**Crop-spraying quadcopter, 10 L**

**Who and why**
- Regional plant-protection offices lend sprayers to growers whose plots are too steep, wet or small for a tractor.
- They buy by tender. An offer must meet every line, and the lowest price then wins.
- Their own staff fly, wash and repair the aircraft.

**What it must do**
- Carry 10 L of spray liquid, 10 kg.
- Spray 2.7 L/min at 4 bar, over a swath of at least 4 m from 1.5 to 3 m above the crop.
- Hover at full load on 3.1 kW, and fly for at least 10 minutes from a full tank, using 80% of the charge.
- Lift at least twice its take-off weight at full thrust.

**Limits**
- Take-off mass 25 kg at most, with battery and liquid: the limit of the pilots' licence class.
- Packed for the road: 800 x 800 x 700 mm, with no wire or hose disconnected.
- Level landing at twice its weight.
- Sun, pesticide and fertiliser; hosed down after each day's work.
- Staff change a damaged blade in the field with hand tools.

**Must fit**
- The offices' own batteries: two six-cell 16 Ah packs in series, 44.4 V. Together they are 193 mm long, 128 mm wide, 80 mm high and 4.2 kg.

**Volume and price**
- 1,000 a year.
- Ex-works price of at most EUR 3,000, without batteries and charger.

**Maker**
- A mid-sized farm-equipment firm with machining, sheet metal, welding, painting and assembly. Its regular suppliers cover plastics and rubber moulding, castings, forgings, extrusions, composites, metal and plastic stock, circuit boards, motors, pumps and electronics.

# The design

**What 25 kg leaves**

Liquid and batteries take 14.2 kg of the 25, so the dry aircraft may weigh 10.8 kg. I budget 10.5 kg, of which 0.5 kg is avionics.

Hover needs 25 x 9.81 / 4 = 61 N from each rotor. Twice the weight needs 123 N. The packs hold 710 Wh, of which 568 Wh may be used. At 3.1 kW that gives 11 minutes. Hover power falls as the propeller grows. A 22 inch propeller would pack smaller, but it needs 28/22 times the power, about 3.9 kW, and ends the flight after 8.6 minutes. I take 28 inch folding blades on a motor diagonal of 1,300 mm. Neighbouring rotors are then 919 mm apart, with 208 mm between the discs.

Each propeller sits directly on an outrunner motor of 120 rpm per volt, rated at 140 N of thrust. In hover at 3,300 rpm a motor takes about 775 W. At 85% efficiency that is 1.9 N m, against 2 N m rated. Full thrust at 4,950 rpm takes 2.25 times that, 4.3 N m against a peak of 4.5. Turning that fast uses 41 V of the nominal 44.4, so a tired pack will not give the full 140 N.

At that speed a 55 g blade, with its centre about 150 mm out, pulls with 2.2 kN. A bronze bush in the blade's eye bears this on a 10 mm stainless journal: 2,200 / (10 x 7) = 31 MPa. The journal is clamped between a milled hub and a laser-cut bridge plate. The plate comes off with hexagon keys, so a blade can be changed in the field.

**Arms that pack away but must have no play**

Open, the aircraft is about 2 m across the blade tips, so the arms must shorten. Plug-off arms would break power, signal and hose connections on every trip, which the brief rules out. Arms that fold upward would stand 437 + 295 + 44 = 776 mm high, over the limit. Mine fold sideways through 135 degrees about a vertical pin 355 mm from the centre.

Full thrust bends the locked joint with 140 N x 295 mm = 41 N m. A toggle latch would carry that through pivots, which wear into play. I use a union nut instead. A knurled sleeve screws onto an M46 x 1.5 thread on the inner fitting and draws a 45 degree shoulder on the outer one, so the two faces meet. The bending pulls the nut with 41 N m / 21.8 mm = 1.9 kN. Hand tightening gives perhaps 0.6 kN, so one edge of the faces unloads in flight. The joint loses some stiffness there. Even hover pulls with 0.8 kN, so the faces work in every flight, and an endurance test must show that they don't wear into play. If they do, the nut needs a spanner. But only friction stops the nut from working loose and letting the arm fold in flight, so it must get a spring catch. That need is missed so far. The catch has to hold wherever the hand-tight nut stops, yet let it slide out along the arm for folding, and how it does both is still to be worked out.

The outer arm is 34.9 x 1.2 mm carbon tube. At its inner pin the stress is 140 x 258 / 1,040 = 35 MPa, and about three times that at the hole's edge. Aluminium 6061-T6, which yields at about 275 MPa, would bear this too, at a fraction of the cost, but the take-off mass rules it out. In the arms, legs, skids, drop rods and centre plates together it would weigh about 0.5 kg more, so all of these are carbon. Carbon corrodes wet aluminium and can split under blind rivets, so it has a glass skin at the joints, and glued stainless pins secure the arm tube in its hinge fitting and pod.

The inner arm changes from a square root to a round end and has to be hollow for the leads. I mould it in glass-filled nylon. Its slimmest bare section, just before the hinge, sees 140 x 385 / 2,520 = 21 MPa. Moist nylon breaks at about 110 MPa, but heat, creep and vibration lower that, so a whole arm must be load-tested warm. At the root, the arm lies between two 1.9 mm plates. The thrust's moment becomes 75 N m / 40 mm = 1.9 kN in each plate. A 26 mm ring moulded on the arm carries that into the plate, so the bolts need not take it through their clearance. Aluminium sleeves take the bolts' preload off the nylon.

**Ten litres hung from the legs**

A battery above the canopy would be easy to reach, but its heavy leads would run beside the compass. I put the packs between tank and body, where 110 mm is free, in a shallow well on the tank. Four legs, splayed 20.5 degrees, run from the centre plates past the tank to the skids. Moulded clamps on the legs carry the tank, so it needs no frame of its own.

In a full-thrust climb at 25 kg, everything aboard weighs 2.3 times as much. About 16 kg hang on the legs, which is 96 N along each. Landing at twice the weight puts about 125 N under each leg. At the socket's mouth that bends the 19 mm tube with 17 N m, or 59 MPa.

The tank is rotomoulded HDPE, 2.5 mm thick, as 3 mm would add 0.2 kg. At 1,000 a year its tool is cheap beside a blow mould, and one shot gives the well, the pockets for the clamps and the filler chute. Blind sockets take self-tapping M6 inserts, so no fixing pierces the wall.

**Spray, leads and water**

A boom would give an even swath, but it would need folding too. I hang one nozzle under each rotor instead, its tip about 265 mm below the arm's axis, where the downwash carries the spray down. A diaphragm pump on the front right leg feeds two hoses up the front legs. Each divides for two arms.

Four motors at 60 A draw 240 A. Socket, terminals and distribution board are therefore rated at 250 A, and I left the fuse to the packs, at 200 A slow. The offices' packs may have none, so the aircraft must carry its own slow 250 A fuse. That need is missed so far. The stiff battery leads have no straight run long enough for its holder, so their route between socket and body has to be worked out anew. Full thrust also runs through any fuse in the packs and exceeds 200 A, so how long theirs bears 240 A must be checked. The arms have no fuses, since one that opened would bring the aircraft down. The leads cross each hinge through a 13 mm bore with a bell mouth, on the side away from the pin. A loose coil in the arm tube gives the slack for folding.

The body is closed by foam tape in the seam and by rubber round arms, legs and camera. The pods can't be made tight so cheaply. Their speed controllers are potted, and each cover has two 5 mm drains.

**Tools that 1,000 a year can pay for**

Four pods, leg sockets and inner arms per aircraft make 4,000 of each a year. Pods, covers and sockets are die cast, and only their seats and holes are machined. Leg clamps, tees and shells are injection moulded, with draft and even walls. Plates are laser cut, or milled where they are carbon, and need no tool. Hinge fittings are turned and milled from bar, because thread and faces must run true.

Assembly starts with the board, camera and arms on the lower plate, then the upper plate, leg sockets, avionics and belly. The canopy is closed while a driver still has room below it. The tank slides onto one leg, and the other three are pushed in and pinched. Skids, pump, outer arms, pods and hoses follow, and the propellers come last.

**Against the brief**

- Take-off mass: to be tested. Counted piece by piece, with leads and hoses, the aircraft would weigh 11.4 kg dry in aluminium tube and plate, with walls of 3 mm on the tank and 2.2 mm on canopy and belly. A full tank would make that 25.6 kg. Carbon saves about 0.5 kg, at a price. Walls of 2.5 and 1.8 mm, a sixth thinner, save 0.26 kg of some 1.5. That leaves 10.6 kg dry, near my budget of 10.5. With some 0.1 kg for fuse and catches a full tank makes 25.6 - 0.5 - 0.26 + 0.1 = 24.9 kg, too close to trust before it is weighed.
- 10 L: to be tested. The tank's section of about 390 cm2 over 300 mm gives 11.7 L before walls and pockets, so the first tanks must be filled and measured.
- Thrust: 560 N against 244 N with a full tank, a ratio of 2.3 by the motors' rating. To be tested on a low pack.
- Hover power: to be tested. 3.1 kW holds at 25 kg, if the propellers reach 74% of the ideal. At 24.9 kg it is 3.1 x (24.9 / 25)^1.5 = 3.08 kW, with next to nothing to spare. Pump and avionics add some 45 W, so mass or propellers must still yield about 30 W, and it must be measured in hover.
- Flight time: about 11 minutes at 3.1 kW, to be tested.
- Spray rate: four 015 tips pass 2.7 L/min at 4 bar. That is 18 W of work from a 35 W pump, so it is to be tested.
- Swath: 0.92 m between nozzles plus 110 degree fans gives 5.2 m at 1.5 m height in still air. To be tested in flight.
- Packed size: met, about 700 x 700 mm over the folded blades and 600 mm over the antennas. Wires and hoses stay connected, but repeated folding is to be tested on them.
- Landing: to be tested. The carbon legs, sockets, tees and tank inserts are to be drop-tested.
- Washing: the body is to be hose-tested. The pods let water in and rely on open drains, yet their power plugs are not sealed. These need sealed housings, and a hose test too.
- Sun, pesticide and fertiliser: not shown. The ASA shells suit the sun, but the uncoloured tank needs a UV-stabilised grade. Hoses, seals, nylon and lamp lenses must be soaked in the offices' products.
- Blade change: met, with two hexagon keys and fresh threadlocker, if spare blades are kept in balanced pairs with their bushes already pressed in.
- Batteries: met, with 1 mm to spare in length between the pads, on a tray 148 mm wide under 110 mm of free height.
- Price: not costed. Untooled plates and castings shared by all four corners serve it. Carbon in place of aluminium works against it.

Three more weak spots are mine. The blade's eye and the tank inserts have not been pull-tested, and the rear hoses leave their fittings in a bend of 20 mm radius, not far from kinking. A torn eye throws a blade and torn inserts drop the tank, so both must first hold twice their flight load, 4.4 kN at the eye. The hoses need elbows or a wider bend.

The model that follows has neither the fuse nor the catches yet. Next come:

1. Fuse, catches, the arm's warm load test and pull tests, with the inserts in the tank's 2.5 mm wall. Nobody flies it, and it is not released, without them.
2. Sealed plug housings in the pods, a UV-stabilised tank, elbows or wider bends for the rear hoses, and the 30 W to be saved in hover. Then weighing, costing, the hover measurement and the other tests named above. They hold up release too, as the tender allows no miss.

design.py (build123d, millimetres) builds the pieces and their assembly, and ends with product, the parts list, where each made piece names the folder of its shop programs. Part 1 of 4:

FILE: design.py
import functools
import math

from build123d import *


# Layout: the nose points to -x. Arms are counted front left, rear left, rear right, front right.
ROTOR_R = 650
ARM_Z = 437
VOLTS = 44.4
ARM_ANGLES = (225, 315, 45, 135)
PROP_ANGLES = (-39, 43, -46, 9)
ARM_SIDES, CANT = (1, 1, -1, -1), 1  # each pod is rolled on its tube toward the nose, left and right alike
ROD_LEAN, LEAN_WAYS = 3.5, (135, 0, 0, -135)  # from each arm's own direction: the front drop rods trail aft, the rear ones splay along their arms
VALVE_ANGLES = (90, 90, 270, 180)
DRAFT, PIN_DRAFT, SHUT_OFF = 1, 0.6, 3
CAST_DRAFT, CORE_DRAFT = 1.5, 2.5
M3_CLEAR, M4_CLEAR, M6_CLEAR = 3.4, 4.5, 6.6
LEAD_IN, EDGE_BREAK = 0.8, 0.3
SHEET, THIN_SHEET = 1.9, 1.52

# Canopy and belly; heights count from the arms' axes.
SHELL_WALL, SHELL_ROUND, SIDE_ROUND, INSIDE_ROUND = 1.8, 5, 3.7, 1.5
SEAM_Z, BELLY_Z, BELLY_BEVEL = -28, -36, 7
ARM_FACE, SIDE_Y, SIDE_R = 150, 151, 200
DRUM_FRONT, DRUM_REAR, DRUM_TOP = -158, 164, 92
ROOF_APEX, ROOF_SLOPE = 105, 0.35
EAVE = ((149, 44), (141, 55))
SPINE = ((-163, SEAM_Z), (-161.5, 61), (-127, 83), (2, 105), (174, 80), (185, 70), (187, SEAM_Z))
SPINE_HALF, SPINE_TOP_HALF, SPINE_BEVEL = 59, 44, (14, 19)
WAIST_LINE_Z, WAIST_STEP = 9, 0.3
LIP_GAP, LIP_WALL, LIP_H, SEAM_TAPE = 1.5, 1.4, 4, 2
POST_X, POST_Y, POST_TOP, POST_D, POST_DRAFT = 26, 125, -28, 14, 1.5
STANDOFF_L, INSERT_D, INSERT_L, FUNNEL_D, FUNNEL_H = 70, 4, 6, 6.6, 3
BOSS_D, PILOT_D = 7, 2.3
BELLY_BOSS = (138, 40)
GROMMET_Y, GROMMET_HOLE, GROMMET_BORE, GROMMET_SKIN, DRAIN_D = 68, 25, 19, 0.8, 2
LEG_OPENING, OPENING_R, OPENING_OUT, BOOT_WALL, BOOT_STRETCH = (29, 50), 13, 1, 1.2, 1.055
CAMERA_Z, BEZEL_W, BEZEL_H, BEZEL_T, LAMP_Y, LAMP_D = -8, 104, 40, 4.5, 33, 21
CAMERA_W, CAMERA_TOP, CAMERA_BACK, CAMERA_SCREW, KEY_HOLE = 56, 7, -128, (-144, 18), 8
ANTENNA_OUT, ANTENNA_L, ANTENNA_D, ANTENNA_LEANS = 25, 160, 12, (6, -22)
SMA_D, SMA_HOLE = 6.35, 6.5  # SMA bulkhead, 1/4-36

# Inner arm and centre frame; x counts from the body's centre.
ROOT_X, ROOT_W, ROOT_H, ROOT_CORNER, ROOT_WALL = 88, 44, 38, 6, 3.1
SQUARE_END, ROUND_START, SPIGOT_END = 160, 262, 318
TUBE_D, TUBE_WALL = 34.925, 1.2
COLLAR_W, COLLAR_H, COLLAR_T, COLLAR_R = 62, 56, 5, 9
COLLAR_NECK, COLLAR_NECK_L = 3, 2
PLATE_END, PLATE_HALF, PLATE_WAIST, COLUMN_D = 144, 36, 106, 11
LIMITER_D, LIMITER_WALL, LIMITER_HOLE = 6.35, 1, 6.3  # 1/4 inch tube
KEY_RING_D, KEY_RING_WALL, KEY_RING_H, KEY_RING_PLAY, WEB_T = 26, 3, 1.8, 0.25, 4
TONGUE_X, TONGUE_HALF, WINDOW_D = 154, 48, 116
DECK_POST, DECK_RISE, DECK_HALF, DECK_END, MAST_H, MAST_L, BEND_R = (66, 22), 10, 30, 78, 28, 50, 2
BOARD_W, BOARD_T, BOARD_HOLE, BOARD_RISE = 84, 2, 36, 6
XT60_PADS, XT60_PITCH, XT60_W, XT60_H, XT60_END = 30, 7.2, 15.8, 8.4, 62  # Amass XT60
TERMINALS, TERMINAL_W, TERMINAL_H, TERMINAL_HOLE = ((0, -15), (-15, 0)), 13, 9, 8.2
AUX_SOCKETS, XT30_PITCH, XT30_H, XT_HOLE = ((20, 22), (21, 11), (4, 15)), 5, 17, 2.7  # Amass XT30
MAIN_LEAD, ARM_LEAD, SIGNAL_LEAD, AUX_LEAD, BRAID_D = 8.5, 4.5, 2.5, 3.5, 11  # over the insulation

# Folding joint; x counts from the joint's face.
FOLD_X, FOLD_ANGLE = 355, 135
FITTING_D, FITTING_BORE, FITTING_ROOM = 39.4, 35.1, 32
INNER_FITTING_L, OUTER_FITTING_L = 87, 45
BAND_D, BAND_TO, SIDE_SEAM, SIDE_SEAM_TO, SEAM_RUN_OUT = 40.4, -72, (1, 0.4), -48, 20
CABLE_BORE, CABLE_Y, CABLE_FLARE, CABLE_CHAMFER = 13, -7, 10, 1
HEAD_D, HEAD_L, HEAD_WEB = 43.6, 17.5, 16
LOCK_D, LOCK_PITCH, LOCK_FROM, LOCK_TO, LOCK_RELIEF = 46, 1.5, -24, -16.5, (-15, -12)  # M46 x 1.5
GROOVE_D, GROOVE_W, RING_CORD = 42.8, 2.65, 2  # O-ring 42 x 2
KNUCKLE_R, KNUCKLE_HALF, TONGUE_T, KNUCKLE_PLAY, PIN_D = 6, 10, 11, 0.1, 5
KNUCKLE_CORNER, PIN_PRESS = 2.5, 0.04
SLEEVE_D, SLEEVE_FROM, SLEEVE_TO, SLEEVE_NOSE, SLEEVE_NOSE_D = 50, -30, 28, 21, 46
SLEEVE_GRIP = (-25, 17)
SLEEVE_PLAY, SLEEVE_TRAVEL = 0.2, 51
RIVET_X, RIVET_D, RIVET_HOLE, RIVET_GRIP = -67, 3.2, 3.3, 5.7
TUBE_PIN_X, TUBE_PIN_L, RIVET_HEAD = 37, 3, 6.7
SLACK_FROM, SLACK_PITCH, SLACK_R, SLACK_TURNS = 55, 72, 9.5, 2
TIE_X = (275, 468)  # on the fork's band, and on the arm tube

# Motor pod; x counts from the rotor's axis.
POD_D, POD_TOP, POD_RIM, POD_WALL, POD_DECK, GATE_W = 89, 8, -17, 2.5, 3, 12
NECK_D, NECK_END, NECK_STEP, NECK_BORE, NECK_FLOOR = 40, -107, -80, 35.15, -57
LEAD_BORE, LEAD_Z, POD_PIN_X = 31, -4, -67.5
CLAMP_X, CLAMP_Y, CLAMP_HALF, CLAMP_LUG, CLAMP_GAP, CLAMP_TOP, CLAMP_D = (-99, -88), 22.5, 27, 8, 0.5, 9, 42
COVER_D, COVER_T, COVER_PCD, COVER_BOSS, COVER_TONGUE, GASKET_T, GASKET_GAP, GASKET_BORE = 86, 2.2, 76, 8, (-53, 24), 1.5, 1.2, 66
LAND_D, LAND_HOLE, BLIND_THREAD, BLIND_DRILL = 6, 6.5, 6.4, 7.2
POD_DRAIN_D, POD_DRAIN_Y = 5, 29
MOTOR_PCD, MOTOR_PILOT = 40, 16
PHASE_R, PHASE_Z, PHASE_WINDOW, WINDOW_Y = 26.6, -1.6, (20, 14), -2.5
MR60_X, MR60_W, MR60_H, MR60_PITCH, MR60_Z = (-20, -10, 1), 19, 7.4, 6, 15.1  # Amass MR60, placed from the speed controller's base
BULLET_D, BULLET_L, BULLET_Y, BULLET_Z = 6, 12, 3.6, 10.5  # 4 mm bullet plugs
BELL_D, BELL_H, SHAFT_D, STATOR_D, STATOR_H, STATOR_Z, BEARING_Z = 87, 33, 10, 80, 15, 10, (1, 20)
ESC_X, ESC_SIZE, ESC_EAR_X, ESC_EAR, ESC_EAR_T, ESC_BOSS = 3, (52, 34, 14), 9, 23, 2.5, 7
LED_X, LED_HOLE, LENS_X, LENS_SIZE, LENS_WALL = -29.5, 5.1, -37, (30, 22, 9), 1.5
PAD_H, MOUNT_PITCH, MOUNT_FLANGE, MOUNT_T, MOUNT_D, MOUNT_L = 7, 28, 35, 4.4, 21, 57
MOUNT_HOLE = 3.6
ROD_D, ROD_WALL, ROD_L, ROD_SLOT, ROD_SLOT_AT = 15.875, 1.2, 179, (24, 8), 70
ROD_NOTCH, ROD_KEY, ROD_KEY_H = 5, 4.6, 3
VALVE_Z, VALVE_D, NOZZLE_CAP_Z, NOZZLE_CAP_D, NOZZLE_WINGS, NOZZLE_SEAT, NOZZLE_TIP = -16, 30, -32, 27, 37, -46, -59

# Propeller
BLADE_PIVOT, PROP_PITCH, EYE_D, EYE_T, WASHER_D, WASHER_T = 31, 203, 34, 7, 18, 0.5
CAMBER = 0.04  # of the chord: 61 N at 3300 rpm, 140 N at 4950 rpm
HUB_D, HUB_END_D, HUB_T, HUB_POST_D, HUB_POST_X, HUB_POST, HUB_PCD, HUB_PILOT = 34, 30, 4, 23, 33.5, 12, 23, 2.5
PILLAR_D, PILLAR_X, PILLAR_Y = 5, 11, 12.5
JOURNAL_D, JOURNAL_PLAY, JOURNAL_L, JOURNAL_BORE, BUSH_D, BUSH_PRESS = 10, 0.04, 12, 5.2, 14, 0.04
DISC_D, DISC_BORE, DISC_T, DISC_H, SHIM_D, SHIM_T = 20, 10.2, 0.5, 0.8, 16, 0.5  # DIN 2093 C and DIN 988
BLADE_FOLD = (-124, 128)  # of a CCW blade, from pillar to pillar
BRIDGE_T, BOLT_D = 2.66, 5
DRIVER_HOLE, PILLAR_THREAD, PILLAR_DRILL = 6, 7, 9
# Radius, leading edge, trailing edge, height of the leading edge, thickness, share of the full pitch.
BLADE = ((33, 13, -13, 0, 6.2, 0), (48, 13, -13, -0.3, 6.2, 0.08), (62, 14.5, -18, 1, 6, 0.45), (77, 17, -28, 2.6, 5.3, 0.76), (93, 20, -37, 3.4, 4.6, 0.95),
         (112, 21, -41, 4, 4.4, 1), (135, 21, -39, 4.2, 4.2, 1), (162, 20, -35, 4.4, 3.9, 1), (192, 18, -31, 4.4, 3.5, 1), (225, 16, -27, 4.4, 3.1, 1),
         (258, 14, -23, 4.4, 2.7, 1), (288, 12, -20, 4.4, 2.4, 1), (314, 10, -17, 4.4, 2.1, 1), (334, 8, -15, 4.2, 1.9, 1), (347, 3, -14, 3.2, 1.7, 1), (355.5, -5, -13, 1.5, 1.4, 1))

# Landing gear; heights count along the leg from the skid's axis.
TRACK_HALF, LEG_X, SPLAY = 250, 63, 20.5
LEG_D, LEG_WALL, SKID_L = 19.05, 1.2, 570
FOAM_D, FOAM_L, FOAM_X = 50, 202, 191
LEG_SEAT, HANGER_SEAT = LEG_D + 0.1, LEG_D + 0.4  # the leg slides in, then is pinched
SOCKET_D, SOCKET_L, SOCKET_FLOOR, SOCKET_FLANGE, SOCKET_T, SOCKET_PITCH = 26, 36, 6, 37, 6, 28
SLIT, EAR_T, EAR_OUT, PINCH_Y, SOCKET_PINCH = 2.4, 4, 21.5, 16.8, -30
TEE_D, TEE_L, TEE_H, TEE_EAR, TEE_EAR_T, TEE_BOLT, HALF_GAP = 24, 38, 40, (15.5, 34), 4, 13, 0.4
LEG_FOOT, STUD_HOLE, STUD_H = 16.2, 4.5, 2
SADDLE_D, SADDLE_W, SADDLE_PITCH, SADDLE_BOSS = 23, 10, 27, 8
HANGER_D, HANGER_H, HANGER_REACH, HANGER_TOE, HANGER_W, HANGER_T, HANGER_PINCH = 25, 26, 32, 10.5, 22, 4, (4, 19)
HANGER_SLIT = 5  # still open when the collar has closed on the leg
PUMP_CLAMPS, PUMP_SIDE, PUMP_FEET, PUMP_RAIL, PUMP_AXIS, PUMP_PORT, PUMP_BARB = (64, 144), 13, (92, 132), 27, 27, 115, 38
PUMP_MOTOR, PUMP_HEAD, PUMP_W, PUMP_FACE = (45, 38), (76, 120), 42, 50
STRIP_W, STRIP_SPAN = 11, (-50, 46)
HOLDER_AT, CAGE_W, CAGE_FROM, CAGE_WALL, CAGE_SLOT, CAGE_SLOT_X = 309, 24, 4.5, 2.5, (26, 5.5), 5.5
CAGE_RIB_X, CAGE_RIB = 7, ((7.5, 2.2, 9.8), (28.5, 1.8, 6))  # height, thickness and depth at root and tip
PLUG_W, PLUG_T, PLUG_CONTACT = 38, 17, 10
SHELF_CLAMPS, SHELF_FOOT, REGULATOR_SIZE, REGULATOR_AT, REGULATOR_EAR = (66, 96), 36, (76, 34, 24), (-68, 85), 43
BRANCH_AT, LEG_TIE_AT, SPLITTER_Y, SPLITTER_Z = 57, 306, 152, 346
SUMP_TIE_AT, SUMP_TIE_SPAN, SUMP_TIE_ROLL, RISER_SKEW = 27, 12, 45, 24
TIE_W = 4.8

# Tank; heights count from its waist.
TANK_Z, TANK_WALL, TANK_ROUND = 229, 2.5, 8
TANK_SIDE = ((-130, -88), (-167, -49), (-144, 68), (153, 68), (165, -6), (167, -88))
TANK_FRONT = ((143, 68), (151, -1), (67, -88))
TANK_CORNERS = (((-97, 151, 0), (-13, 15.5, 1)), ((95, 151, 0), (15, 13, 0.5)), ((-97, 151, -2), (-7, 11, -10)))
TANK_STEP = ((95, -88), (139, -54))
RAIL_SIDE, RAIL_FRONT = ((-138, 66), (-125, 77), (132, 77), (139, 66)), ((77, 66), (81, 77), (120, 77), (129, 66))
WELL_X, WELL_Y, WELL_Z, WELL_SLOPE = -128, 78, 59, 0.3  # the battery lies in this well, which is open to the rear
CHUTE_X, CHUTE_R, CHUTE_ROOT, CHUTE_SLOPE = -221, 55, (-130, 64), ((-164, -49), (-277, 40))
CAP_AT, CAP_TILT, CAP_D, CAP_H, CAP_T = (-226, 0, 92), 15, 107, 22, 2.5
CAP_TAPER, CAP_SHOULDER, CAP_FLUTES, FLUTE_D, FLUTE_DEPTH, VENT_X = 3, 6, 20, 30, 0.4, 14
MOUTH_D, MOUTH_PITCH, MOUTH_BORE, MOUTH_HOLE = 100, 3, 84, 90
SEAL_SEAT, SEAT_H, SEAL_BORE, SEAL_T, SEAL_GAP = 97.6, 1.4, 88, 2, 1.6
BEAD_BORE, BEAD_W, STRAINER_RIM = 93, 1.2, 1.5
VENT_D, VENT_PITCH, VENT_BOSS, VENT_PORT = 12, 1.5, 4, 1.5  # M12 x 1.5
POCKET_X, POCKET_Y, LEDGE_Z = (34, 84), 120, 23
SUMP_X, SUMP_Z, SUMP_D, OUTLET_L, OUTLET_D, OUTLET_HOLE = -110, -106, 36, 17, 28, 18
G14_D, G14_PITCH = 13.16, 1.337  # G1/4
NUT_D, NUT_PITCH, NUT_L, NUT_FLANGE, NUT_HEAD, NUT_DRIVE = 10, 1.5, 14, 16, 1.5, 3  # self-tapping M6 insert
NUT_PILOT, NUT_POCKET = 8.5, 15.5
TRAY_L, TRAY_W, TRAY_BOLT, STRAP_X, STRAP_Y, STRAP_W = 244, 148, (112, 50), 55, 66, 25
STOP_X, STOP_W, STOP_H, STOP_RELIEF, STOP_PAD = 100, 70, 15, 4, (66, 10, 3)  # for packs 193 long
FEED_HOSE, RISER_HOSE, ARM_HOSE, ARM_HOSE_BEND = 10, 8, 6, 20
HOSE_BORE, SOFT_PRESS = {FEED_HOSE: 7, RISER_HOSE: 5.5, ARM_HOSE: 4}, 0.06
RUBBER_PRESS, FOAM_PRESS = 0.6, 1

BASE = (Align.CENTER, Align.CENTER, Align.MIN)
X, Y, Z = Vector(1, 0, 0), Vector(0, 1, 0), Vector(0, 0, 1)
SIDES = (1, -1)


def tan(angle):
    return math.tan(math.radians(angle))


def corners(x, y):
    return [(x, y), (-x, y), (-x, -y), (x, -y)]


def bolt_circle(d):
    return corners(d / math.sqrt(8), d / math.sqrt(8))


PLATE_Z = ROOT_H / 2 + SHEET
LEG_RISE = ARM_Z - PLATE_Z - FOAM_D / 2
LEG_TOP = math.hypot(LEG_RISE, LEG_RISE * tan(SPLAY))
LEG_L = LEG_TOP - SOCKET_FLOOR - LEG_FOOT
SOCKET_Y = TRACK_HALF - LEG_RISE * tan(SPLAY)
SOCKET_SCREW = (LEG_X - SOCKET_PITCH / 2, SOCKET_Y + SOCKET_PITCH / 2)
COLUMN_X = [(LEG_X + SOCKET_Y + way * SOCKET_PITCH) / math.sqrt(2) for way in SIDES]  # two bolts of each arm also hold a leg socket
COLUMN_Y = (SOCKET_Y - LEG_X) / math.sqrt(2)
OUTRIGGER = (sum(COLUMN_X) / 2, COLUMN_Y + SOCKET_PITCH / math.sqrt(2))  # its third bolt
COLUMNS = [*((x, side * COLUMN_Y) for x in COLUMN_X for side in SIDES), OUTRIGGER]
PIN_Y = HEAD_D / 2 - KNUCKLE_R
KNUCKLE_DEPTH = KNUCKLE_R * tan(FOLD_ANGLE / 2)  # the floor of the fork is the folded stop
KNUCKLE_FLAT = PIN_Y - KNUCKLE_R - KNUCKLE_CORNER
GROOVE_X = LOCK_FROM - GROOVE_W / 2
FLARE_DEPTH = CABLE_FLARE * math.sin(math.radians(FOLD_ANGLE / 2))
TUBE_L = ROTOR_R + NECK_FLOOR - FOLD_X - HEAD_WEB
TUBE_HOLES = (TUBE_PIN_X - HEAD_WEB, TUBE_L + POD_PIN_X - NECK_FLOOR)
TUBE_PINS = [(z, X.rotate(Axis.Z, side * roll) * side) for side in SIDES for z, roll in zip(TUBE_HOLES, (0, CANT))]
FLANGE_FACE = Plane(Rot(0, ROD_LEAN, 0))  # the pod's underside, seen from a rod mount
PILLARS = [(side * x, side * y) for side in SIDES for x, y in ((PILLAR_X, 0), (0, PILLAR_Y))]
COVER_Z = POD_RIM - GASKET_GAP - COVER_T
HUB_H = HUB_POST + EYE_T + 2 * WASHER_T + SHIM_T + DISC_H
TANK_TOP, TANK_FLOOR = TANK_FRONT[0][1], TANK_FRONT[-1][1]
MOUTH_Z = -CAP_T - SEAL_GAP
STRAINER_Z = -CAP_T - SEAL_T - STRAINER_RIM
MOUTH_THREAD_Z = MOUTH_Z - (MOUTH_D - BEAD_BORE) / 2 + BEAD_W
HANGER_RISE = TANK_Z + LEDGE_Z + NUT_HEAD - FOAM_D / 2
HANGER_AT = math.hypot(HANGER_RISE, HANGER_RISE * tan(SPLAY))
HANGER_BOLT = (LEG_X, TRACK_HALF - HANGER_RISE * tan(SPLAY) - HANGER_REACH)
PLUG_Y = CAGE_FROM + CAGE_WALL + PLUG_W / 2
SUMP_TIE_D = math.hypot(RISER_HOSE, RISER_HOSE * tan(RISER_SKEW / 2)) + TIE_W * tan(RISER_SKEW / 2)
NECK = Pos(CAP_AT) * Rot(0, -CAP_TILT, 0)
LEVEL = Rot(-SPLAY, 0, 0)  # the horizontal, seen from a leg
ANTENNA_SEAT = Plane((0, SIDE_Y + SEAM_Z * tan(DRAFT), 0), X, (0, 1, tan(DRAFT)))


# Features that many pieces share.
def peg(d, at, way, length, draft=0, mode=Mode.ADD):
    """A round boss that narrows by its draft."""
    with Locations(Plane(at, z_dir=way)):
        if draft:
            Cone(d / 2, d / 2 - length * tan(draft), length, align=BASE, mode=mode)
        else:
            Cylinder(d / 2, length, align=BASE, mode=mode)


def bore(d, at, way, length, draft=0):
    peg(d, at, way, length, draft, Mode.SUBTRACT)


def block(xs, ys, zs, mode=Mode.ADD):
    with Locations(tuple((a + b) / 2 for a, b in (xs, ys, zs))):
        Box(*(abs(b - a) for a, b in (xs, ys, zs)), mode=mode)


def outline(points, plane=Plane.XY, radius=0):
    with BuildSketch(plane) as sketch:
        with BuildLine():
            Polyline(*points, close=True)
        make_face()
        if radius:
            fillet(sketch.vertices(), radius)
    return sketch.sketch


def pad(width, depth, at, height, radius=0, draft=DRAFT, mode=Mode.ADD):
    """A drafted block that rises, or hangs, from its widest face."""
    sections = []
    for rise in (0, height):
        less = abs(rise) * tan(draft)
        sections.append(outline(corners(width / 2 - less, depth / 2 - less), Plane(Vector(at) + Z * rise), radius))
    loft(sections, ruled=True, mode=mode)


def ring(outer, inner, length, start=0):
    with BuildPart() as part:
        with BuildSketch(Plane.XY.offset(start)):
            Circle(outer / 2)
            Circle(inner / 2, mode=Mode.SUBTRACT)
        extrude(amount=length)
    return part.part


def turned(profile):
    """A body of revolution about z, from (radius, height) corners."""
    with BuildPart() as part:
        revolve(outline(profile, Plane.XZ), Axis.Z)
    return part.part


def slopes(line, across=X):
    """The facets (point, outward normal) along a clockwise line of (distance, height)."""
    return [(across * a + Z * b, (across * (b - d) + Z * (c - a)).normalized()) for (a, b), (c, d) in zip(line, line[1:])]


def both_sides(facets):
    return [tuple(Vector(v.X, side * v.Y, v.Z) for v in map(Vector, facet)) for facet in facets for side in SIDES]


def sharp_body(facets, inset, stock=None):
    with BuildPart() as body:
        add(stock) if stock else Box(700, 700, 700)
        for point, normal in facets:
            split(bisect_by=Plane(point, z_dir=normal).offset(-inset), keep=Keep.BOTTOM)
    return body.part


def faceted(facets, radius, inset, stock=None):
    """A body bounded by facets, with all edges rounded; inset gives the room inside a wall."""
    with BuildPart() as body:
        add(sharp_body(facets, radius, stock))
        offset(amount=radius - inset, kind=Kind.ARC)
    return body.part


# Body
def arm_ways():
    return [X.rotate(Axis.Z, angle) for angle in ARM_ANGLES]


@functools.cache
def canopy_form(inset):
    roof = [(Z * DRUM_TOP, Z), ((DRUM_FRONT, 0, SEAM_Z), (-1, 0, tan(DRAFT))), ((DRUM_REAR, 0, SEAM_Z), (1, 0, tan(DRAFT)))]
    roof += [(Z * ROOF_APEX, Z + X.rotate(Axis.Z, angle) * ROOF_SLOPE) for angle in range(0, 360, 45)]
    for way in arm_ways():
        roof += [(way * ARM_FACE + Z * SEAM_Z, way + Z * tan(DRAFT)), *slopes(EAVE, way)]
    ridge = slopes(SPINE)
    bevels = [(point + Y * SPINE_TOP_HALF, normal * SPINE_BEVEL[0] + Y * SPINE_BEVEL[1]) for point, normal in ridge[2:]]
    floor = (Z * (SEAM_Z - 15), -Z)
    spine = [floor, *ridge, *both_sides([((0, SPINE_HALF, SEAM_Z), (0, 1, tan(DRAFT))), *bevels])]
    with BuildPart() as form:
        add(faceted([floor, *roof], SHELL_ROUND, inset))
        split(bisect_by=Plane.XY.offset(SEAM_Z - 5))
        for side in SIDES:
            peg(2 * (SIDE_R - inset + 10 * tan(DRAFT)), (0, side * (SIDE_R - SIDE_Y), SEAM_Z - 10), Z, 160, DRAFT, Mode.INTERSECT)
        fillet([edge for face in form.faces().filter_by(GeomType.CONE) for edge in face.edges() if edge.center().Z > SEAM_Z], SIDE_ROUND - inset)
        add(faceted(spine, SHELL_ROUND, inset))
        if inset < SHELL_WALL / 2:  # the creases beside the spine
            fillet([edge for edge in form.edges(Select.NEW) if edge.center().Z > SEAM_Z], INSIDE_ROUND + inset)
        split(bisect_by=Plane.XY.offset(SEAM_Z - inset))
    return form.part


def notch(half, top, plane, below=0, press=0):
    """The canopy's opening round an arm or the camera, or the rubber that fills it."""
    half, top = half + COLLAR_NECK + press, top + COLLAR_NECK + press
    foot, head = (half - z * tan(SHUT_OFF) for z in (SEAM_Z - below, top))
    return outline([(-foot, SEAM_Z - below), (foot, SEAM_Z - below), (head, top), (-head, top)], plane)


def canopy_notches():
    """The openings for the arms' collars and the camera, open toward the seam."""
    with BuildPart() as notches:
        for way, half, top in [*((way, ROOT_W / 2, ROOT_H / 2) for way in arm_ways()), (-X, CAMERA_W / 2, CAMERA_TOP)]:
            extrude(notch(half, top, Plane(way * (ARM_FACE - 8), Z.cross(way), way), below=1), 30, dir=way)
    return notches.part


def canopy_moulding():
    with BuildPart() as bosses:
        for x, y in corners(POST_X, POST_Y):
            peg(2 * INSERT_D, (x, y, POST_TOP + STANDOFF_L), Z, 40, -DRAFT / 2)
        add(canopy_form(SHELL_WALL / 2), mode=Mode.INTERSECT)
    with BuildPart() as waist_line:
        peg(3 * SIDE_R, Z * WAIST_LINE_Z, Z, ROOF_APEX)
        add(canopy_form(WAIST_STEP), mode=Mode.SUBTRACT)
    with BuildPart() as canopy:
        add(canopy_form(0))
        add(waist_line.part, mode=Mode.SUBTRACT)
        add(canopy_form(SHELL_WALL), mode=Mode.SUBTRACT)
        add(canopy_notches(), mode=Mode.SUBTRACT)
        add(bosses.part)
        for x, y in corners(POST_X, POST_Y):
            bore(INSERT_D + 0.03, (x, y, POST_TOP + STANDOFF_L), Z, 16, PIN_DRAFT)
    return canopy.part


def make_canopy():
    with BuildPart() as canopy:
        add(canopy_moulding())
        for point, normal in both_sides([(ANTENNA_SEAT.origin, ANTENNA_SEAT.z_dir)]):
            bore(SMA_HOLE, point + normal, -normal, 6)
    return canopy.part


def body_plan(inset, z, corner=None):
    with BuildSketch(Plane.XY.offset(z)) as plan:
        Rectangle(2 * (ARM_FACE - inset), 2 * (ARM_FACE - inset), rotation=45)
        for side in SIDES:
            with Locations((0, side * (SIDE_R - SIDE_Y))):
                Circle(SIDE_R - inset, mode=Mode.INTERSECT)
        Rectangle(4 * SIDE_R, 2 * (SPINE_HALF - inset - 1), mode=Mode.SUBTRACT)
        nose, tail = SPINE[0][0] + inset, SPINE[-1][0] - inset
        bevel = (SPINE_HALF - SPINE_TOP_HALF) * SPINE_BEVEL[1] / SPINE_BEVEL[0]
        half = [(nose, SPINE_HALF - inset), (tail - bevel + 2 * inset / 3, SPINE_HALF - inset), (tail, SPINE_TOP_HALF - inset / 2)]
        Polygon(*[(x, -y) for x, y in half], *half[::-1], align=None)
        fillet(plan.vertices(), corner or SHELL_ROUND - inset / 3)
    return plan.sketch


def lip_plan(grow=0):
    inset = SHELL_WALL + LIP_GAP - grow
    return body_plan(inset, SEAM_Z, SHELL_ROUND - inset)


def belly_room(wall):
    with BuildPart() as room:
        loft([body_plan(BELLY_BEVEL + wall / 2, BELLY_Z + wall), body_plan(wall / SHELL_WALL * (SHELL_WALL + LIP_GAP + LIP_WALL), SEAM_Z)], ruled=True)
        fillet(room.edges().group_by(Axis.Z)[0], INSIDE_ROUND)
    return room.part


def make_belly():
    with BuildPart() as belly:
        loft([body_plan(BELLY_BEVEL, BELLY_Z), body_plan(0, SEAM_Z)], ruled=True)
        extrude(lip_plan(), LIP_H)
        extrude(body_plan(SHELL_WALL + LIP_GAP + LIP_WALL, SEAM_Z), LIP_H, mode=Mode.SUBTRACT)
        add(belly_room(SHELL_WALL), mode=Mode.SUBTRACT)
        for x, y in corners(POST_X, POST_Y):
            peg(POST_D, (x, y, BELLY_Z), Z, POST_TOP - BELLY_Z, POST_DRAFT)
            bore(POST_D - 4, (x, y, BELLY_Z), Z, POST_TOP - BELLY_Z - SHELL_WALL, POST_DRAFT)
            bore(M3_CLEAR, (x, y, POST_TOP), -Z, SHELL_WALL)
            peg(POST_D - 3, (x, y, POST_TOP), Z, FUNNEL_H, POST_DRAFT)  # a funnel pilots the canopy's pillar
            bore(FUNNEL_D, (x, y, POST_TOP), Z, FUNNEL_H, -20)
        for x, y in corners(*BELLY_BOSS):
            peg(BOSS_D, (x, y, -PLATE_Z), -Z, -PLATE_Z - BELLY_Z - 1, -DRAFT)
            bore(PILOT_D + 0.1, (x, y, -PLATE_Z), -Z, -PLATE_Z - BELLY_Z - SHELL_WALL, PIN_DRAFT)
        for side in SIDES:
            bore(GROMMET_HOLE, (0, side * GROMMET_Y, BELLY_Z), Z, SHELL_WALL)
            bore(KEY_HOLE, (CAMERA_SCREW[0], side * CAMERA_SCREW[1], BELLY_Z), Z, SHELL_WALL)  # lets the camera's screws out
        bore(DRAIN_D, (DRUM_REAR, 0, BELLY_Z), Z, SHELL_WALL)  # drains the belly, and lets the barometer breathe
        for x, y in corners(LEG_X, SOCKET_Y + OPENING_OUT):  # the leg sockets pass here
            pad(*LEG_OPENING, (x, y, BELLY_Z - 1), 5, OPENING_R, mode=Mode.SUBTRACT)
    return belly.part


def make_seam_tape():
    """Stuck round the belly's lip; the canopy's skirt squeezes it by 25%."""
    with BuildPart() as tape:
        extrude(lip_plan(SEAM_TAPE), LIP_H)
        extrude(lip_plan(), LIP_H, mode=Mode.SUBTRACT)
    return tape.part


def make_camera_seal():
    with BuildPart() as seal:
        extrude(notch(CAMERA_W / 2, CAMERA_TOP, Plane.XY, press=RUBBER_PRESS / 2), SEAL_T)
        pad(CAMERA_W - RUBBER_PRESS, CAMERA_TOP + ROOT_H / 2 - RUBBER_PRESS, Y * (CAMERA_TOP - ROOT_H / 2) / 2, SEAL_T, draft=0, mode=Mode.SUBTRACT)
    return seal.part


def make_leg_boot():
    """Buttons into the belly, whose underside is z = 0; its skin hugs the leg socket and fills its slit."""
    def rim(grow, start, height, mode=Mode.ADD):
        pad(*(size + 2 * grow for size in LEG_OPENING), Z * start, height, OPENING_R + grow, 0, mode)

    depth, slant = BOOT_WALL / 2 - BELLY_Z - PLATE_Z, math.hypot(1, tan(SPLAY))
    collar, ears = SOCKET_D / 2 / BOOT_STRETCH, (EAR_OUT - RUBBER_PRESS) * slant
    with BuildPart() as boot:
        rim(1.5, 0, -BOOT_WALL)
        rim(0.1, 0, SHELL_WALL)
        rim(0.6, SHELL_WALL, BOOT_WALL)
        rim(0.1 - BOOT_WALL, 0, SHELL_WALL + BOOT_WALL, Mode.SUBTRACT)
        with BuildSketch(Plane(Y * (depth * tan(SPLAY) - OPENING_OUT))):
            Ellipse(collar, collar * slant)
            RectangleRounded(2 * ear_face(depth) - RUBBER_PRESS / 2, ears, 1.5, align=(Align.CENTER, Align.MAX))
            with Locations((0, -LEG_D / 2 * slant)):
                Rectangle(SLIT - 0.4, ears, align=(Align.CENTER, Align.MAX), mode=Mode.SUBTRACT)
        extrude(amount=-BOOT_WALL, mode=Mode.SUBTRACT)
    return boot.part


def centre_plate(lower):
    with BuildPart() as plate:
        with BuildSketch() as plan:
            Rectangle(2 * PLATE_WAIST, 2 * PLATE_WAIST)
            Rectangle(2 * PLATE_END, 2 * PLATE_END, rotation=45, mode=Mode.INTERSECT)
            for angle in ARM_ANGLES[:2]:
                Rectangle(2 * PLATE_END, 2 * PLATE_HALF, rotation=angle)
            if lower:
                Rectangle(2 * TONGUE_X, 2 * TONGUE_HALF)
            with Locations(*corners(LEG_X - 4, SOCKET_Y)):
                Rectangle(SOCKET_FLANGE, SOCKET_FLANGE + 4)
            fillet(plan.vertices(), 3)
            with PolarLocations(0, 4, 45), Locations(*[(x, side * COLUMN_Y) for x in COLUMN_X for side in SIDES]):
                Circle(M4_CLEAR / 2, mode=Mode.SUBTRACT)
            with Locations(*corners(*SOCKET_SCREW)):
                Circle(M4_CLEAR / 2, mode=Mode.SUBTRACT)
            with PolarLocations(OUTRIGGER[0], 4, 45):
                Circle((KEY_RING_D + KEY_RING_PLAY) / 2, mode=Mode.SUBTRACT)
            if lower:
                holes = [*corners(*BELLY_BOSS), *[(CAMERA_SCREW[0], side * CAMERA_SCREW[1]) for side in SIDES]]
                with Locations(*holes, *PolarLocations(BOARD_HOLE * math.sqrt(2), 4).local_locations):
                    Circle(M3_CLEAR / 2, mode=Mode.SUBTRACT)
                with Locations((0, GROMMET_Y + 15), (0, -GROMMET_Y - 15)):  # cable ways
                    RectangleRounded(60, 32, 10, mode=Mode.SUBTRACT)
                with Locations((0, GROMMET_Y + 4), (0, -GROMMET_Y - 4)):
                    RectangleRounded(36, 28, 8, mode=Mode.SUBTRACT)
                with Locations((95, 0), (-95, 0)):
                    RectangleRounded(54, 56, 10, mode=Mode.SUBTRACT)
            else:
                Circle(WINDOW_D / 2, mode=Mode.SUBTRACT)
                with Locations(*corners(*DECK_POST)):
                    Circle(M3_CLEAR / 2, mode=Mode.SUBTRACT)
        extrude(amount=SHEET)
    return plate.part


def make_lower_plate():
    return centre_plate(lower=True)


def make_upper_plate():
    return centre_plate(lower=False)


def make_avionics_deck():
    t = THIN_SHEET
    with BuildPart() as deck:
        with BuildSketch(Plane.XZ) as side:
            Polygon((-DECK_END, 0), (DECK_END + t, 0), (DECK_END + t, MAST_H), (DECK_END + MAST_L, MAST_H), (DECK_END + MAST_L, MAST_H + t), (DECK_END, MAST_H + t), (DECK_END, t), (-DECK_END, t), align=None)
            for corner, radius in (((DECK_END, t), BEND_R), ((DECK_END + t, MAST_H), BEND_R), ((DECK_END + t, 0), BEND_R + t), ((DECK_END, MAST_H + t), BEND_R + t)):
                fillet(side.vertices().sort_by_distance((*corner, 0))[0], radius)
        extrude(amount=DECK_HALF, both=True)
        for x, y in corners(*DECK_POST):
            bore(M3_CLEAR, (x, y, 0), Z, t)
    return deck.part


def make_distribution_board():
    with BuildPart() as board:
        with BuildSketch():
            RectangleRounded(BOARD_W, BOARD_W, BOARD_W / 2 - BOARD_HOLE)
            with Locations(*corners(BOARD_HOLE, BOARD_HOLE)):
                Circle(1.6, mode=Mode.SUBTRACT)
            with Locations(*TERMINALS):
                Circle(TERMINAL_HOLE / 2, mode=Mode.SUBTRACT)
            with Locations(*corners(XT60_PADS, XT60_PITCH / 2), *corners(XT60_PITCH / 2, XT60_PADS), *[(x + side * XT30_PITCH / 2, y) for x, y in AUX_SOCKETS for side in SIDES]):
                Circle(XT_HOLE / 2, mode=Mode.SUBTRACT)
        extrude(amount=BOARD_T)
    return board.part


# Arms
def arm_section(x, inset=0, d=None):
    """The inner arm across x: a rounded square with crowned sides, or a circle in as many arcs."""
    if d:
        side, low, mid, high, top = (X.rotate(Axis.Z, angle) * (d / 2 - inset) for angle in (0, 30, 42, 54, 90))
    else:
        w, h, r = ROOT_W / 2 - inset, ROOT_H / 2 - inset, ROOT_CORNER - inset
        centre = Vector(w - r - 0.8, h - r)
        side, top = X * w, Y * h
        low, mid, high = (centre + X.rotate(Axis.Z, angle) * r for angle in (7, 48, 90))
    with BuildSketch(Plane.YZ.offset(x)) as section:
        with BuildLine():
            for turn in SIDES:
                flip = lambda v: Vector(-v.X, v.Y) * turn
                ThreePointArc(-flip(low), side * turn, low * turn)
                ThreePointArc(low * turn, mid * turn, high * turn)
                ThreePointArc(high * turn, top * turn, flip(high)) if d else Line(high * turn, flip(high))
                ThreePointArc(flip(high), flip(mid), flip(low))
        make_face()
    return section.sketch


def inner_arm_cores():
    """The hollow of the inner arm, drawn from its two ends."""
    waist = ROOT_WALL + 0.7
    with BuildPart() as root:
        loft([arm_section(ROOT_X, ROOT_WALL - 0.3), arm_section(SQUARE_END, waist), arm_section(ROUND_START, waist, TUBE_D)], ruled=True)
    with BuildPart() as tip:
        peg(TUBE_D - 2 * waist + 0.4, (ROUND_START, 0, 0), X, SPIGOT_END - ROUND_START, -0.7)
    return root.part, tip.part


def inner_arm_moulding():
    with BuildPart() as arm:
        extrude(arm_section(ROOT_X), SQUARE_END - ROOT_X, dir=X)
        loft([arm_section(SQUARE_END), arm_section(ROUND_START, d=TUBE_D)], ruled=True)
        extrude(arm_section(ROUND_START, d=TUBE_D), SPIGOT_END - ROUND_START, dir=X)
        for x in COLUMN_X:
            for side, way in corners(1, 1):
                peg(COLUMN_D, (x, side * COLUMN_Y, 0), Z * way, ROOT_H / 2, DRAFT)
                pad(WEB_T, 7, (x, side * (ROOT_W / 2 + 1), 0), way * (ROOT_H / 2 - 4))
                bore(LIMITER_D - 0.6, (x, side * COLUMN_Y, 0), Z * way, ROOT_H / 2, -PIN_DRAFT)
        (x, y), heel = OUTRIGGER, ROOT_W / 2 - ROOT_CORNER
        for way in SIDES:
            peg(COLUMN_D, (x, y, 0), Z * way, ROOT_H / 2, DRAFT)
            pad(WEB_T, y - heel, (x, (y + heel) / 2, 0), way * (ROOT_H / 2 - 2))
            bore(LIMITER_D - 0.6, (x, y, 0), Z * way, ROOT_H / 2, -PIN_DRAFT)
            peg(KEY_RING_D, (x, 0, way * ROOT_H / 2), Z * way, KEY_RING_H, DRAFT)  # keys the arm into the plate against the thrust's moment
            bore(KEY_RING_D - 2 * KEY_RING_WALL, (x, 0, way * ROOT_H / 2), Z * way, KEY_RING_H, -DRAFT)
        add(inner_arm_cores(), mode=Mode.SUBTRACT)
    return arm.part


def make_inner_arm():
    with BuildPart() as arm:
        add(inner_arm_moulding())
        bore(RIVET_HOLE, (FOLD_X + RIVET_X, 0, TUBE_D), -Z, 2 * TUBE_D)  # right through: every other arm lies upside down
        for x, y in COLUMNS:
            bore(LIMITER_HOLE, (x, y, -ROOT_H / 2), Z, ROOT_H)
    return arm.part


def spacer_sleeve(outer, inner, length):
    with BuildPart() as sleeve:
        peg(outer, (0, 0, 0), Z, length)
        chamfer(sleeve.edges().filter_by(GeomType.CIRCLE), EDGE_BREAK)
        bore(inner, (0, 0, 0), Z, length)
    return sleeve.part


def make_root_sleeve():
    """Takes a root bolt's preload from plate to plate, so that the nylon bears none of it."""
    return spacer_sleeve(LIMITER_D, LIMITER_D - 2 * LIMITER_WALL, ROOT_H)


def make_root_collar():
    with BuildPart() as collar:
        with BuildSketch(Plane.YZ):
            RectangleRounded(COLLAR_W, COLLAR_H, COLLAR_R)
        extrude(amount=COLLAR_T)
        fillet(collar.edges().group_by(Axis.X)[-1], COLLAR_T / 2)
        extrude(notch(ROOT_W / 2, ROOT_H / 2, Plane.YZ, press=RUBBER_PRESS / 2), COLLAR_NECK_L, dir=-X)
        extrude(arm_section(0, RUBBER_PRESS / 2), COLLAR_T, both=True, mode=Mode.SUBTRACT)
    return collar.part


# The turned outsides of the hinge fittings, as (x, radius) from the tube's end. The fork has the thread, the tongue a 45 degree shoulder.
SHOULDER_TO = HEAD_L + (HEAD_D - FITTING_D) / 2
INNER_FITTING = ((-INNER_FITTING_L, BAND_D / 2 - LEAD_IN), (LEAD_IN - INNER_FITTING_L, BAND_D / 2), (BAND_TO, BAND_D / 2), (BAND_TO + 1, FITTING_D / 2), (SLEEVE_FROM - 3, FITTING_D / 2),
                 (SLEEVE_FROM, LOCK_D / 2), (LOCK_TO, LOCK_D / 2), (LOCK_TO + LOCK_PITCH, HEAD_D / 2), (KNUCKLE_R, HEAD_D / 2))
OUTER_FITTING = ((OUTER_FITTING_L, FITTING_D / 2 - LEAD_IN), (OUTER_FITTING_L - LEAD_IN, FITTING_D / 2), (SHOULDER_TO, FITTING_D / 2), (HEAD_L, HEAD_D / 2), (-KNUCKLE_R, HEAD_D / 2))


def cable_way():
    """A bell mouth along z from the joint's face: folded, the leads leave it on a tangent, bent to three diameters."""
    r = CABLE_BORE / 2
    mouth = r + FLARE_DEPTH * tan(FOLD_ANGLE / 4)
    with BuildPart() as way:
        with BuildSketch(Plane.XZ):
            with BuildLine():
                Polyline((mouth, 0), (0, 0), (0, HEAD_WEB), (r + CABLE_CHAMFER, HEAD_WEB), (r, HEAD_WEB - CABLE_CHAMFER), (r, FLARE_DEPTH))
                TangentArc((r, FLARE_DEPTH), (mouth, 0), tangent=(0, -1))
            make_face()
        revolve(axis=Axis.Z)
    return way.part


def hinge_fitting(outside, way, gaps):
    """A fitting that lies toward way * x, with a knuckle on its face; gaps are the heights left free for the other knuckle."""
    end = outside[0][0]
    with BuildPart() as face:
        block((0, end), (-LOCK_D, LOCK_D), (-LOCK_D, LOCK_D))
        peg(2 * KNUCKLE_R, (0, PIN_Y, -HEAD_D / 2), Z, HEAD_D)
    with BuildPart() as fitting:
        revolve(outline([(end, 0), *outside, (outside[-1][0], 0)], Plane.XZ), Axis.X)
        add(face.part, mode=Mode.INTERSECT)
        for low, high in gaps:
            gap = [(KNUCKLE_FLAT, low), (HEAD_D, low), (HEAD_D, high), (KNUCKLE_FLAT, high)]
            extrude(outline(gap, Plane.YZ, KNUCKLE_CORNER), KNUCKLE_DEPTH, both=True, mode=Mode.SUBTRACT)
        with Locations(Plane(Y * CABLE_Y, z_dir=X * way)):
            add(cable_way(), mode=Mode.SUBTRACT)
        bore(FITTING_BORE + 1, (end, 0, 0), -X * way, 0.5, 45)
    return fitting.part


FORK_GAPS = ((-HEAD_D, -KNUCKLE_HALF), (-TONGUE_T / 2 - KNUCKLE_PLAY, TONGUE_T / 2 + KNUCKLE_PLAY), (KNUCKLE_HALF, HEAD_D))
TONGUE_GAPS = ((-HEAD_D, -TONGUE_T / 2), (TONGUE_T / 2, HEAD_D))


def make_hinge_fork():
    with BuildPart() as fork:
        add(hinge_fitting(INNER_FITTING, -1, FORK_GAPS))
        bore(FITTING_ROOM, (-HEAD_WEB, 0, 0), -X, INNER_FITTING_L)
        bore(FITTING_BORE, (SPIGOT_END - FOLD_X, 0, 0), -X, INNER_FITTING_L)
        bore(RIVET_HOLE, (RIVET_X, 0, 0), -Z, FITTING_D)
        bore(PIN_D, (0, PIN_Y, -KNUCKLE_HALF), Z, 2 * KNUCKLE_HALF)
        with Locations(Plane.YZ.offset(GROOVE_X)):  # its O-ring brakes the sleeve against shaking loose
            add(ring(SLEEVE_D, GROOVE_D, GROOVE_W, -GROOVE_W / 2), mode=Mode.SUBTRACT)
        with BuildSketch(), Locations(*[(SIDE_SEAM_TO - INNER_FITTING_L / 2, side * (FITTING_D / 2 - SIDE_SEAM[1] + SEAM_RUN_OUT)) for side in SIDES]):  # a seam along each side
            SlotCenterToCenter(INNER_FITTING_L, 2 * SEAM_RUN_OUT)
        extrude(amount=SIDE_SEAM[0] / 2, both=True, mode=Mode.SUBTRACT)
    return fork.part


def make_hinge_tongue():
    with BuildPart() as tongue:
        add(hinge_fitting(OUTER_FITTING, 1, TONGUE_GAPS))
        bore(FITTING_BORE, (HEAD_WEB, 0, 0), X, OUTER_FITTING_L)
        bore(PIN_D, (0, PIN_Y, -KNUCKLE_HALF), Z, 2 * KNUCKLE_HALF)
        bore(RIVET_HOLE, (TUBE_PIN_X, 0, 0), -Z, FITTING_D)  # the sleeve passes over this pin
    return tongue.part


SLEEVE_OUTSIDE = ((SLEEVE_FROM, SLEEVE_D / 2 - 2 * EDGE_BREAK), (SLEEVE_FROM + EDGE_BREAK, SLEEVE_D / 2 - EDGE_BREAK), (SLEEVE_GRIP[0] - EDGE_BREAK, SLEEVE_D / 2 - EDGE_BREAK), (SLEEVE_GRIP[0], SLEEVE_D / 2),
                  (SLEEVE_NOSE, SLEEVE_D / 2), (SLEEVE_NOSE + 2, SLEEVE_NOSE_D / 2), (SLEEVE_TO - LEAD_IN, SLEEVE_NOSE_D / 2), (SLEEVE_TO, SLEEVE_NOSE_D / 2 - LEAD_IN))
SKIRT_R, GUIDE_R, FLANGE_R = ((d + SLEEVE_PLAY) / 2 for d in (LOCK_D, HEAD_D, FITTING_D))
SLEEVE_INSIDE = ((SLEEVE_FROM, SKIRT_R + 0.4), (SLEEVE_FROM + 1.2, SKIRT_R), (LOCK_FROM, SKIRT_R),
                 (LOCK_FROM, LOCK_D / 2), (LOCK_RELIEF[0], LOCK_D / 2), (LOCK_RELIEF[0], SKIRT_R), (LOCK_RELIEF[1], SKIRT_R),
                 (LOCK_RELIEF[1], GUIDE_R + EDGE_BREAK), (LOCK_RELIEF[1] + LEAD_IN, GUIDE_R), (HEAD_L - SLEEVE_PLAY / 2, GUIDE_R), (SHOULDER_TO - SLEEVE_PLAY / 2, FLANGE_R), (SLEEVE_TO, FLANGE_R))

def make_lock_sleeve():
    """A knurled union nut: it screws onto the fork, centres on the tongue's shoulder and draws the joint's faces together."""
    with BuildPart() as sleeve:
        revolve(outline([*SLEEVE_OUTSIDE, *SLEEVE_INSIDE[::-1]]), Axis.X)
    return sleeve.part


def make_arm_tube():
    with BuildPart() as tube:
        add(ring(TUBE_D, TUBE_D - 2 * TUBE_WALL, TUBE_L))
        for z, out in TUBE_PINS:  # they set the pod's cant: one pair faces down on the left arms, the other on the right
            bore(RIVET_HOLE, Z * z, out, TUBE_D)
    return tube.part


# Motor pods
def pod_room():
    with BuildPart() as room:
        peg(POD_D - 2 * POD_WALL - 1, (0, 0, POD_RIM), Z, POD_TOP - POD_DECK - POD_RIM, CORE_DRAFT)
        fillet(room.edges().group_by(Axis.Z)[-1], 1.5)
    return room.part


def lead_way():
    """Cored from the tube's seat into the pod, a wall inside the neck's brow and chin."""
    roof, floor, end = POD_TOP - POD_DECK - 0.2, POD_RIM + POD_WALL, NECK_FLOOR + 22
    with BuildPart() as core:
        peg(LEAD_BORE, (NECK_FLOOR - 1, 0, 0), X, end - NECK_FLOOR, CORE_DRAFT)
        side = [(NECK_FLOOR - 2, floor), (end, floor + 1), (end, roof - 0.6), (NECK_FLOOR + 9, roof), (NECK_FLOOR + 2, NECK_D / 2), (NECK_FLOOR - 2, NECK_D / 2)]
        extrude(outline(side, Plane.XZ), NECK_D, both=True, mode=Mode.INTERSECT)
    return core.part


def pod_casting():
    with BuildPart() as neck:
        peg(NECK_D, (NECK_END, 0, 0), X, -NECK_END - 30)
        brow = [(NECK_FLOOR + 4, NECK_D / 2 + 1), (-POD_D / 2 - 2, POD_TOP), (0, POD_TOP), (0, NECK_D / 2 + 1)]
        chin = [(COVER_TONGUE[0] - 2, -NECK_D / 2 - 1), (0, -NECK_D / 2 - 1), (0, POD_RIM), (COVER_TONGUE[0] - 1, POD_RIM)]
        for cut in (brow, chin):
            extrude(outline(cut, Plane.XZ), NECK_D, both=True, mode=Mode.SUBTRACT)
        for x in (NECK_STEP + 5, NECK_FLOOR - 3):  # hoop ribs
            revolve(outline([(x - 2.5, NECK_D / 2 - 1), (x + 2.5, NECK_D / 2 - 1), (x + 1, NECK_D / 2 + 1), (x - 1, NECK_D / 2 + 1)]), Axis.X)
        block((NECK_END, NECK_STEP), (-NECK_D, NECK_D), (0, NECK_D), Mode.SUBTRACT)
        pad(NECK_STEP - NECK_END - 2, 2 * CLAMP_HALF, ((NECK_END + NECK_STEP) / 2, 0, 0), -CLAMP_LUG, 3, CORE_DRAFT)
    with BuildPart() as mouth:  # leads the tube into the closed part of its seat
        peg(NECK_BORE + 2 * LEAD_IN, X * NECK_STEP, X, 4, 30)
        split(bisect_by=Plane.XY)
    with BuildPart() as boss:
        pad(COVER_BOSS + 2, COVER_BOSS + 1.5, (COVER_PCD / 2 + 0.8, 0, POD_TOP - 2), POD_RIM - POD_TOP + 2, 1.5, CAST_DRAFT)
    with BuildPart() as pod:
        peg(POD_D, (0, 0, 0), Z, POD_TOP, CAST_DRAFT)
        peg(POD_D, (0, 0, 0), -Z, -POD_RIM, CAST_DRAFT)
        pad(3, GATE_W, (POD_D / 2 - 1.5, 0, 0), -2)  # a flat for the die's gate
        add(neck.part)
        add(pod_room(), mode=Mode.SUBTRACT)
        with PolarLocations(0, 4, 45):
            add(boss.part)
        pad(*PHASE_WINDOW, (-PHASE_R, WINDOW_Y, POD_TOP - POD_DECK), POD_DECK, 3, 5, Mode.SUBTRACT)  # the motor's plug passes here
        bore(NECK_BORE + 2 * LEAD_IN, X * NECK_END, X, 4, 30)
        add(mouth.part, mode=Mode.SUBTRACT)
    return pod.part


def make_pod():
    with BuildPart() as pod:
        add(pod_casting())
        bore(NECK_BORE, (NECK_END, 0, 0), X, NECK_FLOOR - NECK_END)
        add(lead_way(), mode=Mode.SUBTRACT)
        bore(RIVET_HOLE, X * POD_PIN_X, -Z, NECK_D)
        bore(MOTOR_PILOT, (0, 0, 0), Z, POD_TOP)
        for x, y in bolt_circle(MOTOR_PCD):
            bore(M4_CLEAR, (x, y, 0), Z, POD_TOP)
        for x, y in bolt_circle(COVER_PCD):
            bore(3, (x, y, POD_RIM), Z, 9)
            bore(2.5, (x, y, POD_RIM), Z, 11)
        for x in CLAMP_X:
            for side in SIDES:
                bore(3, (x, side * CLAMP_Y, 0), -Z, CLAMP_LUG)
    return pod.part


CLAMP_L = NECK_STEP - NECK_END


def make_clamp_cap():
    with BuildPart() as cap:
        with BuildSketch(Plane.YZ) as section:
            Circle(CLAMP_D / 2)
            Rectangle(2 * CLAMP_HALF - 1, 2 * CLAMP_TOP)
            Circle(TUBE_D / 2, mode=Mode.SUBTRACT)
            split(bisect_by=Plane.ZX.offset(CLAMP_GAP))
            fillet(section.vertices(), 0.5)
        extrude(amount=CLAMP_L / 2, both=True)
        for x, y in corners((CLAMP_X[1] - CLAMP_X[0]) / 2, CLAMP_Y):
            bore(M3_CLEAR, (x, y, 0), Z, CLAMP_TOP)
    return cap.part


def cover_casting():
    with BuildPart() as cover:
        peg(COVER_D, (0, 0, COVER_T), -Z, COVER_T, CORE_DRAFT)
        pad(30, COVER_TONGUE[1], (COVER_TONGUE[0] + 15, 0, COVER_T), -COVER_T, 4, CORE_DRAFT)
        peg(MOUNT_D + 2, (0, 0, 0), -Z, PAD_H, 5)
        bore(ROD_D - 2 * ROD_WALL, (0, 0, -PAD_H), Z, PAD_H, 5)  # the drop rod stops on this pad
        pad(4, ROD_KEY, (2.6 - ROD_D / 2, 0, -PAD_H - ROD_KEY_H), PAD_H + ROD_KEY_H, 1.2, -CAST_DRAFT / 2)  # and its notch takes this key
        for side in SIDES:
            peg(COVER_BOSS, (0, side * MOUNT_PITCH / 2, 0), -Z, PAD_H, 5)
            peg(COVER_BOSS, (ESC_EAR_X, side * ESC_EAR, COVER_T), Z, ESC_BOSS, 5)
        for x, y in bolt_circle(COVER_PCD):  # lands that set the gasket's squeeze
            peg(LAND_D, (x, y, COVER_T), Z, GASKET_GAP, 5)
    return cover.part


def make_pod_cover():
    with BuildPart() as cover:
        add(cover_casting())
        for x, y in bolt_circle(COVER_PCD):
            bore(M3_CLEAR, (x, y, 0), Z, COVER_T + GASKET_GAP)
        bore(LED_HOLE, (LED_X, 0, 0), Z, COVER_T)
        for side in SIDES:
            bore(POD_DRAIN_D, (0, side * POD_DRAIN_Y, 0), Z, COVER_T)  # drains the pod, whichever way it is canted
            for d, depth in ((3, BLIND_THREAD), (2.5, BLIND_DRILL)):
                bore(d, (0, side * MOUNT_PITCH / 2, -PAD_H), Z, depth)
                bore(d, (ESC_EAR_X, side * ESC_EAR, COVER_T + ESC_BOSS), -Z, depth)
    return cover.part


def make_pod_gasket():
    with BuildPart() as gasket:
        add(ring(COVER_D, GASKET_BORE, GASKET_T))
        for x, y in bolt_circle(COVER_PCD):
            bore(LAND_HOLE, (x, y, 0), Z, GASKET_T)
    return gasket.part


def make_lamp_lens():
    length, width, height = LENS_SIZE
    with BuildPart() as room:
        pad(length - 2 * LENS_WALL, width - 2 * LENS_WALL, (0, 0, 0), LENS_WALL - height, 2.5, 5)
        fillet(room.edges().group_by(Axis.Z)[0], 1)
    with BuildPart() as lens:
        pad(length, width, (0, 0, 0), -height, 4, 5)
        fillet(lens.edges().group_by(Axis.Z)[0], 1 + LENS_WALL)
        add(room.part, mode=Mode.SUBTRACT)
    return lens.part


def rod_mount_moulding():
    """Its socket stands aslant on its flange, which has a pair of holes for each way that a rod leans."""
    with BuildPart() as mount:
        peg(MOUNT_D, Z, -Z, MOUNT_L + 1, PIN_DRAFT)
        split(bisect_by=FLANGE_FACE, keep=Keep.BOTTOM)
        peg(MOUNT_FLANGE, (0, 0, 0), -FLANGE_FACE.z_dir, MOUNT_T, ROD_LEAN + DRAFT)
        for angle in {(side * 90 - lean) % 360 for lean in LEAN_WAYS for side in SIDES}:
            middle = FLANGE_FACE.from_local_coords(X.rotate(Axis.Z, angle) * MOUNT_PITCH / 2 - Z * MOUNT_T / 2)
            bore(MOUNT_HOLE, middle + Z * MOUNT_T, -Z, 2 * MOUNT_T)
    return mount.part


def make_rod_mount():
    with BuildPart() as mount:
        add(rod_mount_moulding())
        bore(round(ROD_D), Z, -Z, MOUNT_L + 1)
        bore(round(ROD_D) + LEAD_IN, Z * -MOUNT_L, Z, LEAD_IN, 45)
    return mount.part


def make_drop_rod():
    with BuildPart() as rod:
        add(ring(ROD_D, ROD_D - 2 * ROD_WALL, ROD_L, -ROD_L))
        with BuildSketch(Plane.YZ), Locations((0, -ROD_SLOT_AT)):  # the hose enters here
            SlotOverall(*ROD_SLOT, rotation=90)
        with BuildSketch(Plane.YZ):
            SlotCenterToCenter(2 * ROD_KEY_H, ROD_NOTCH, rotation=90)
        extrude(amount=-ROD_D, mode=Mode.SUBTRACT)
    return rod.part


# Propellers
def hub_plan():
    end = Vector(BLADE_PIVOT, HUB_END_D / 2)
    waist = end.normalized().rotate(Axis.Z, math.degrees(math.acos(HUB_D / 2 / end.length))) * HUB_D / 2
    with BuildSketch() as plan:
        Circle(HUB_D / 2)
        with PolarLocations(BLADE_PIVOT, 2):
            Circle(HUB_END_D / 2)
        with PolarLocations(0, 2):
            Polygon((waist.X, -waist.Y), (end.X, -end.Y), (end.X, end.Y), (waist.X, waist.Y), align=None)
    return plan.sketch


def make_propeller_hub():
    """With the bridge plate it is a cage: a post under each blade, and four pillars that also stop the folded blades."""
    with BuildPart() as hub:
        extrude(hub_plan(), HUB_T)
        for x, y in PILLARS:
            peg(PILLAR_D, (x, y, 0), Z, HUB_H)
            bore(3, (x, y, HUB_H), -Z, PILLAR_THREAD)
            bore(2.5, (x, y, HUB_H), -Z, PILLAR_DRILL)
        for side in SIDES:
            peg(HUB_POST_D, (side * HUB_POST_X, 0, 0), Z, HUB_POST)
            bore(JOURNAL_D, (side * BLADE_PIVOT, 0, HUB_H), -Z, JOURNAL_L)
            bore(JOURNAL_D + 2 * EDGE_BREAK, (side * BLADE_PIVOT, 0, HUB_POST), -Z, 1, 45)
            bore(BOLT_D, (side * BLADE_PIVOT, 0, 0), Z, HUB_POST)
        bore(SHAFT_D, (0, 0, 0), Z, HUB_PILOT)
        bore(SHAFT_D + 2 * EDGE_BREAK, (0, 0, 0), Z, 1, 45)
        for x, y in bolt_circle(HUB_PCD):
            bore(M3_CLEAR, (x, y, 0), Z, HUB_T)
    return hub.part


def make_blade_journal():
    """Clamped between hub and bridge plate, it bears the blade's pull of 2.2 kN at 4950 rpm."""
    return spacer_sleeve(JOURNAL_D - JOURNAL_PLAY, JOURNAL_BORE, JOURNAL_L)
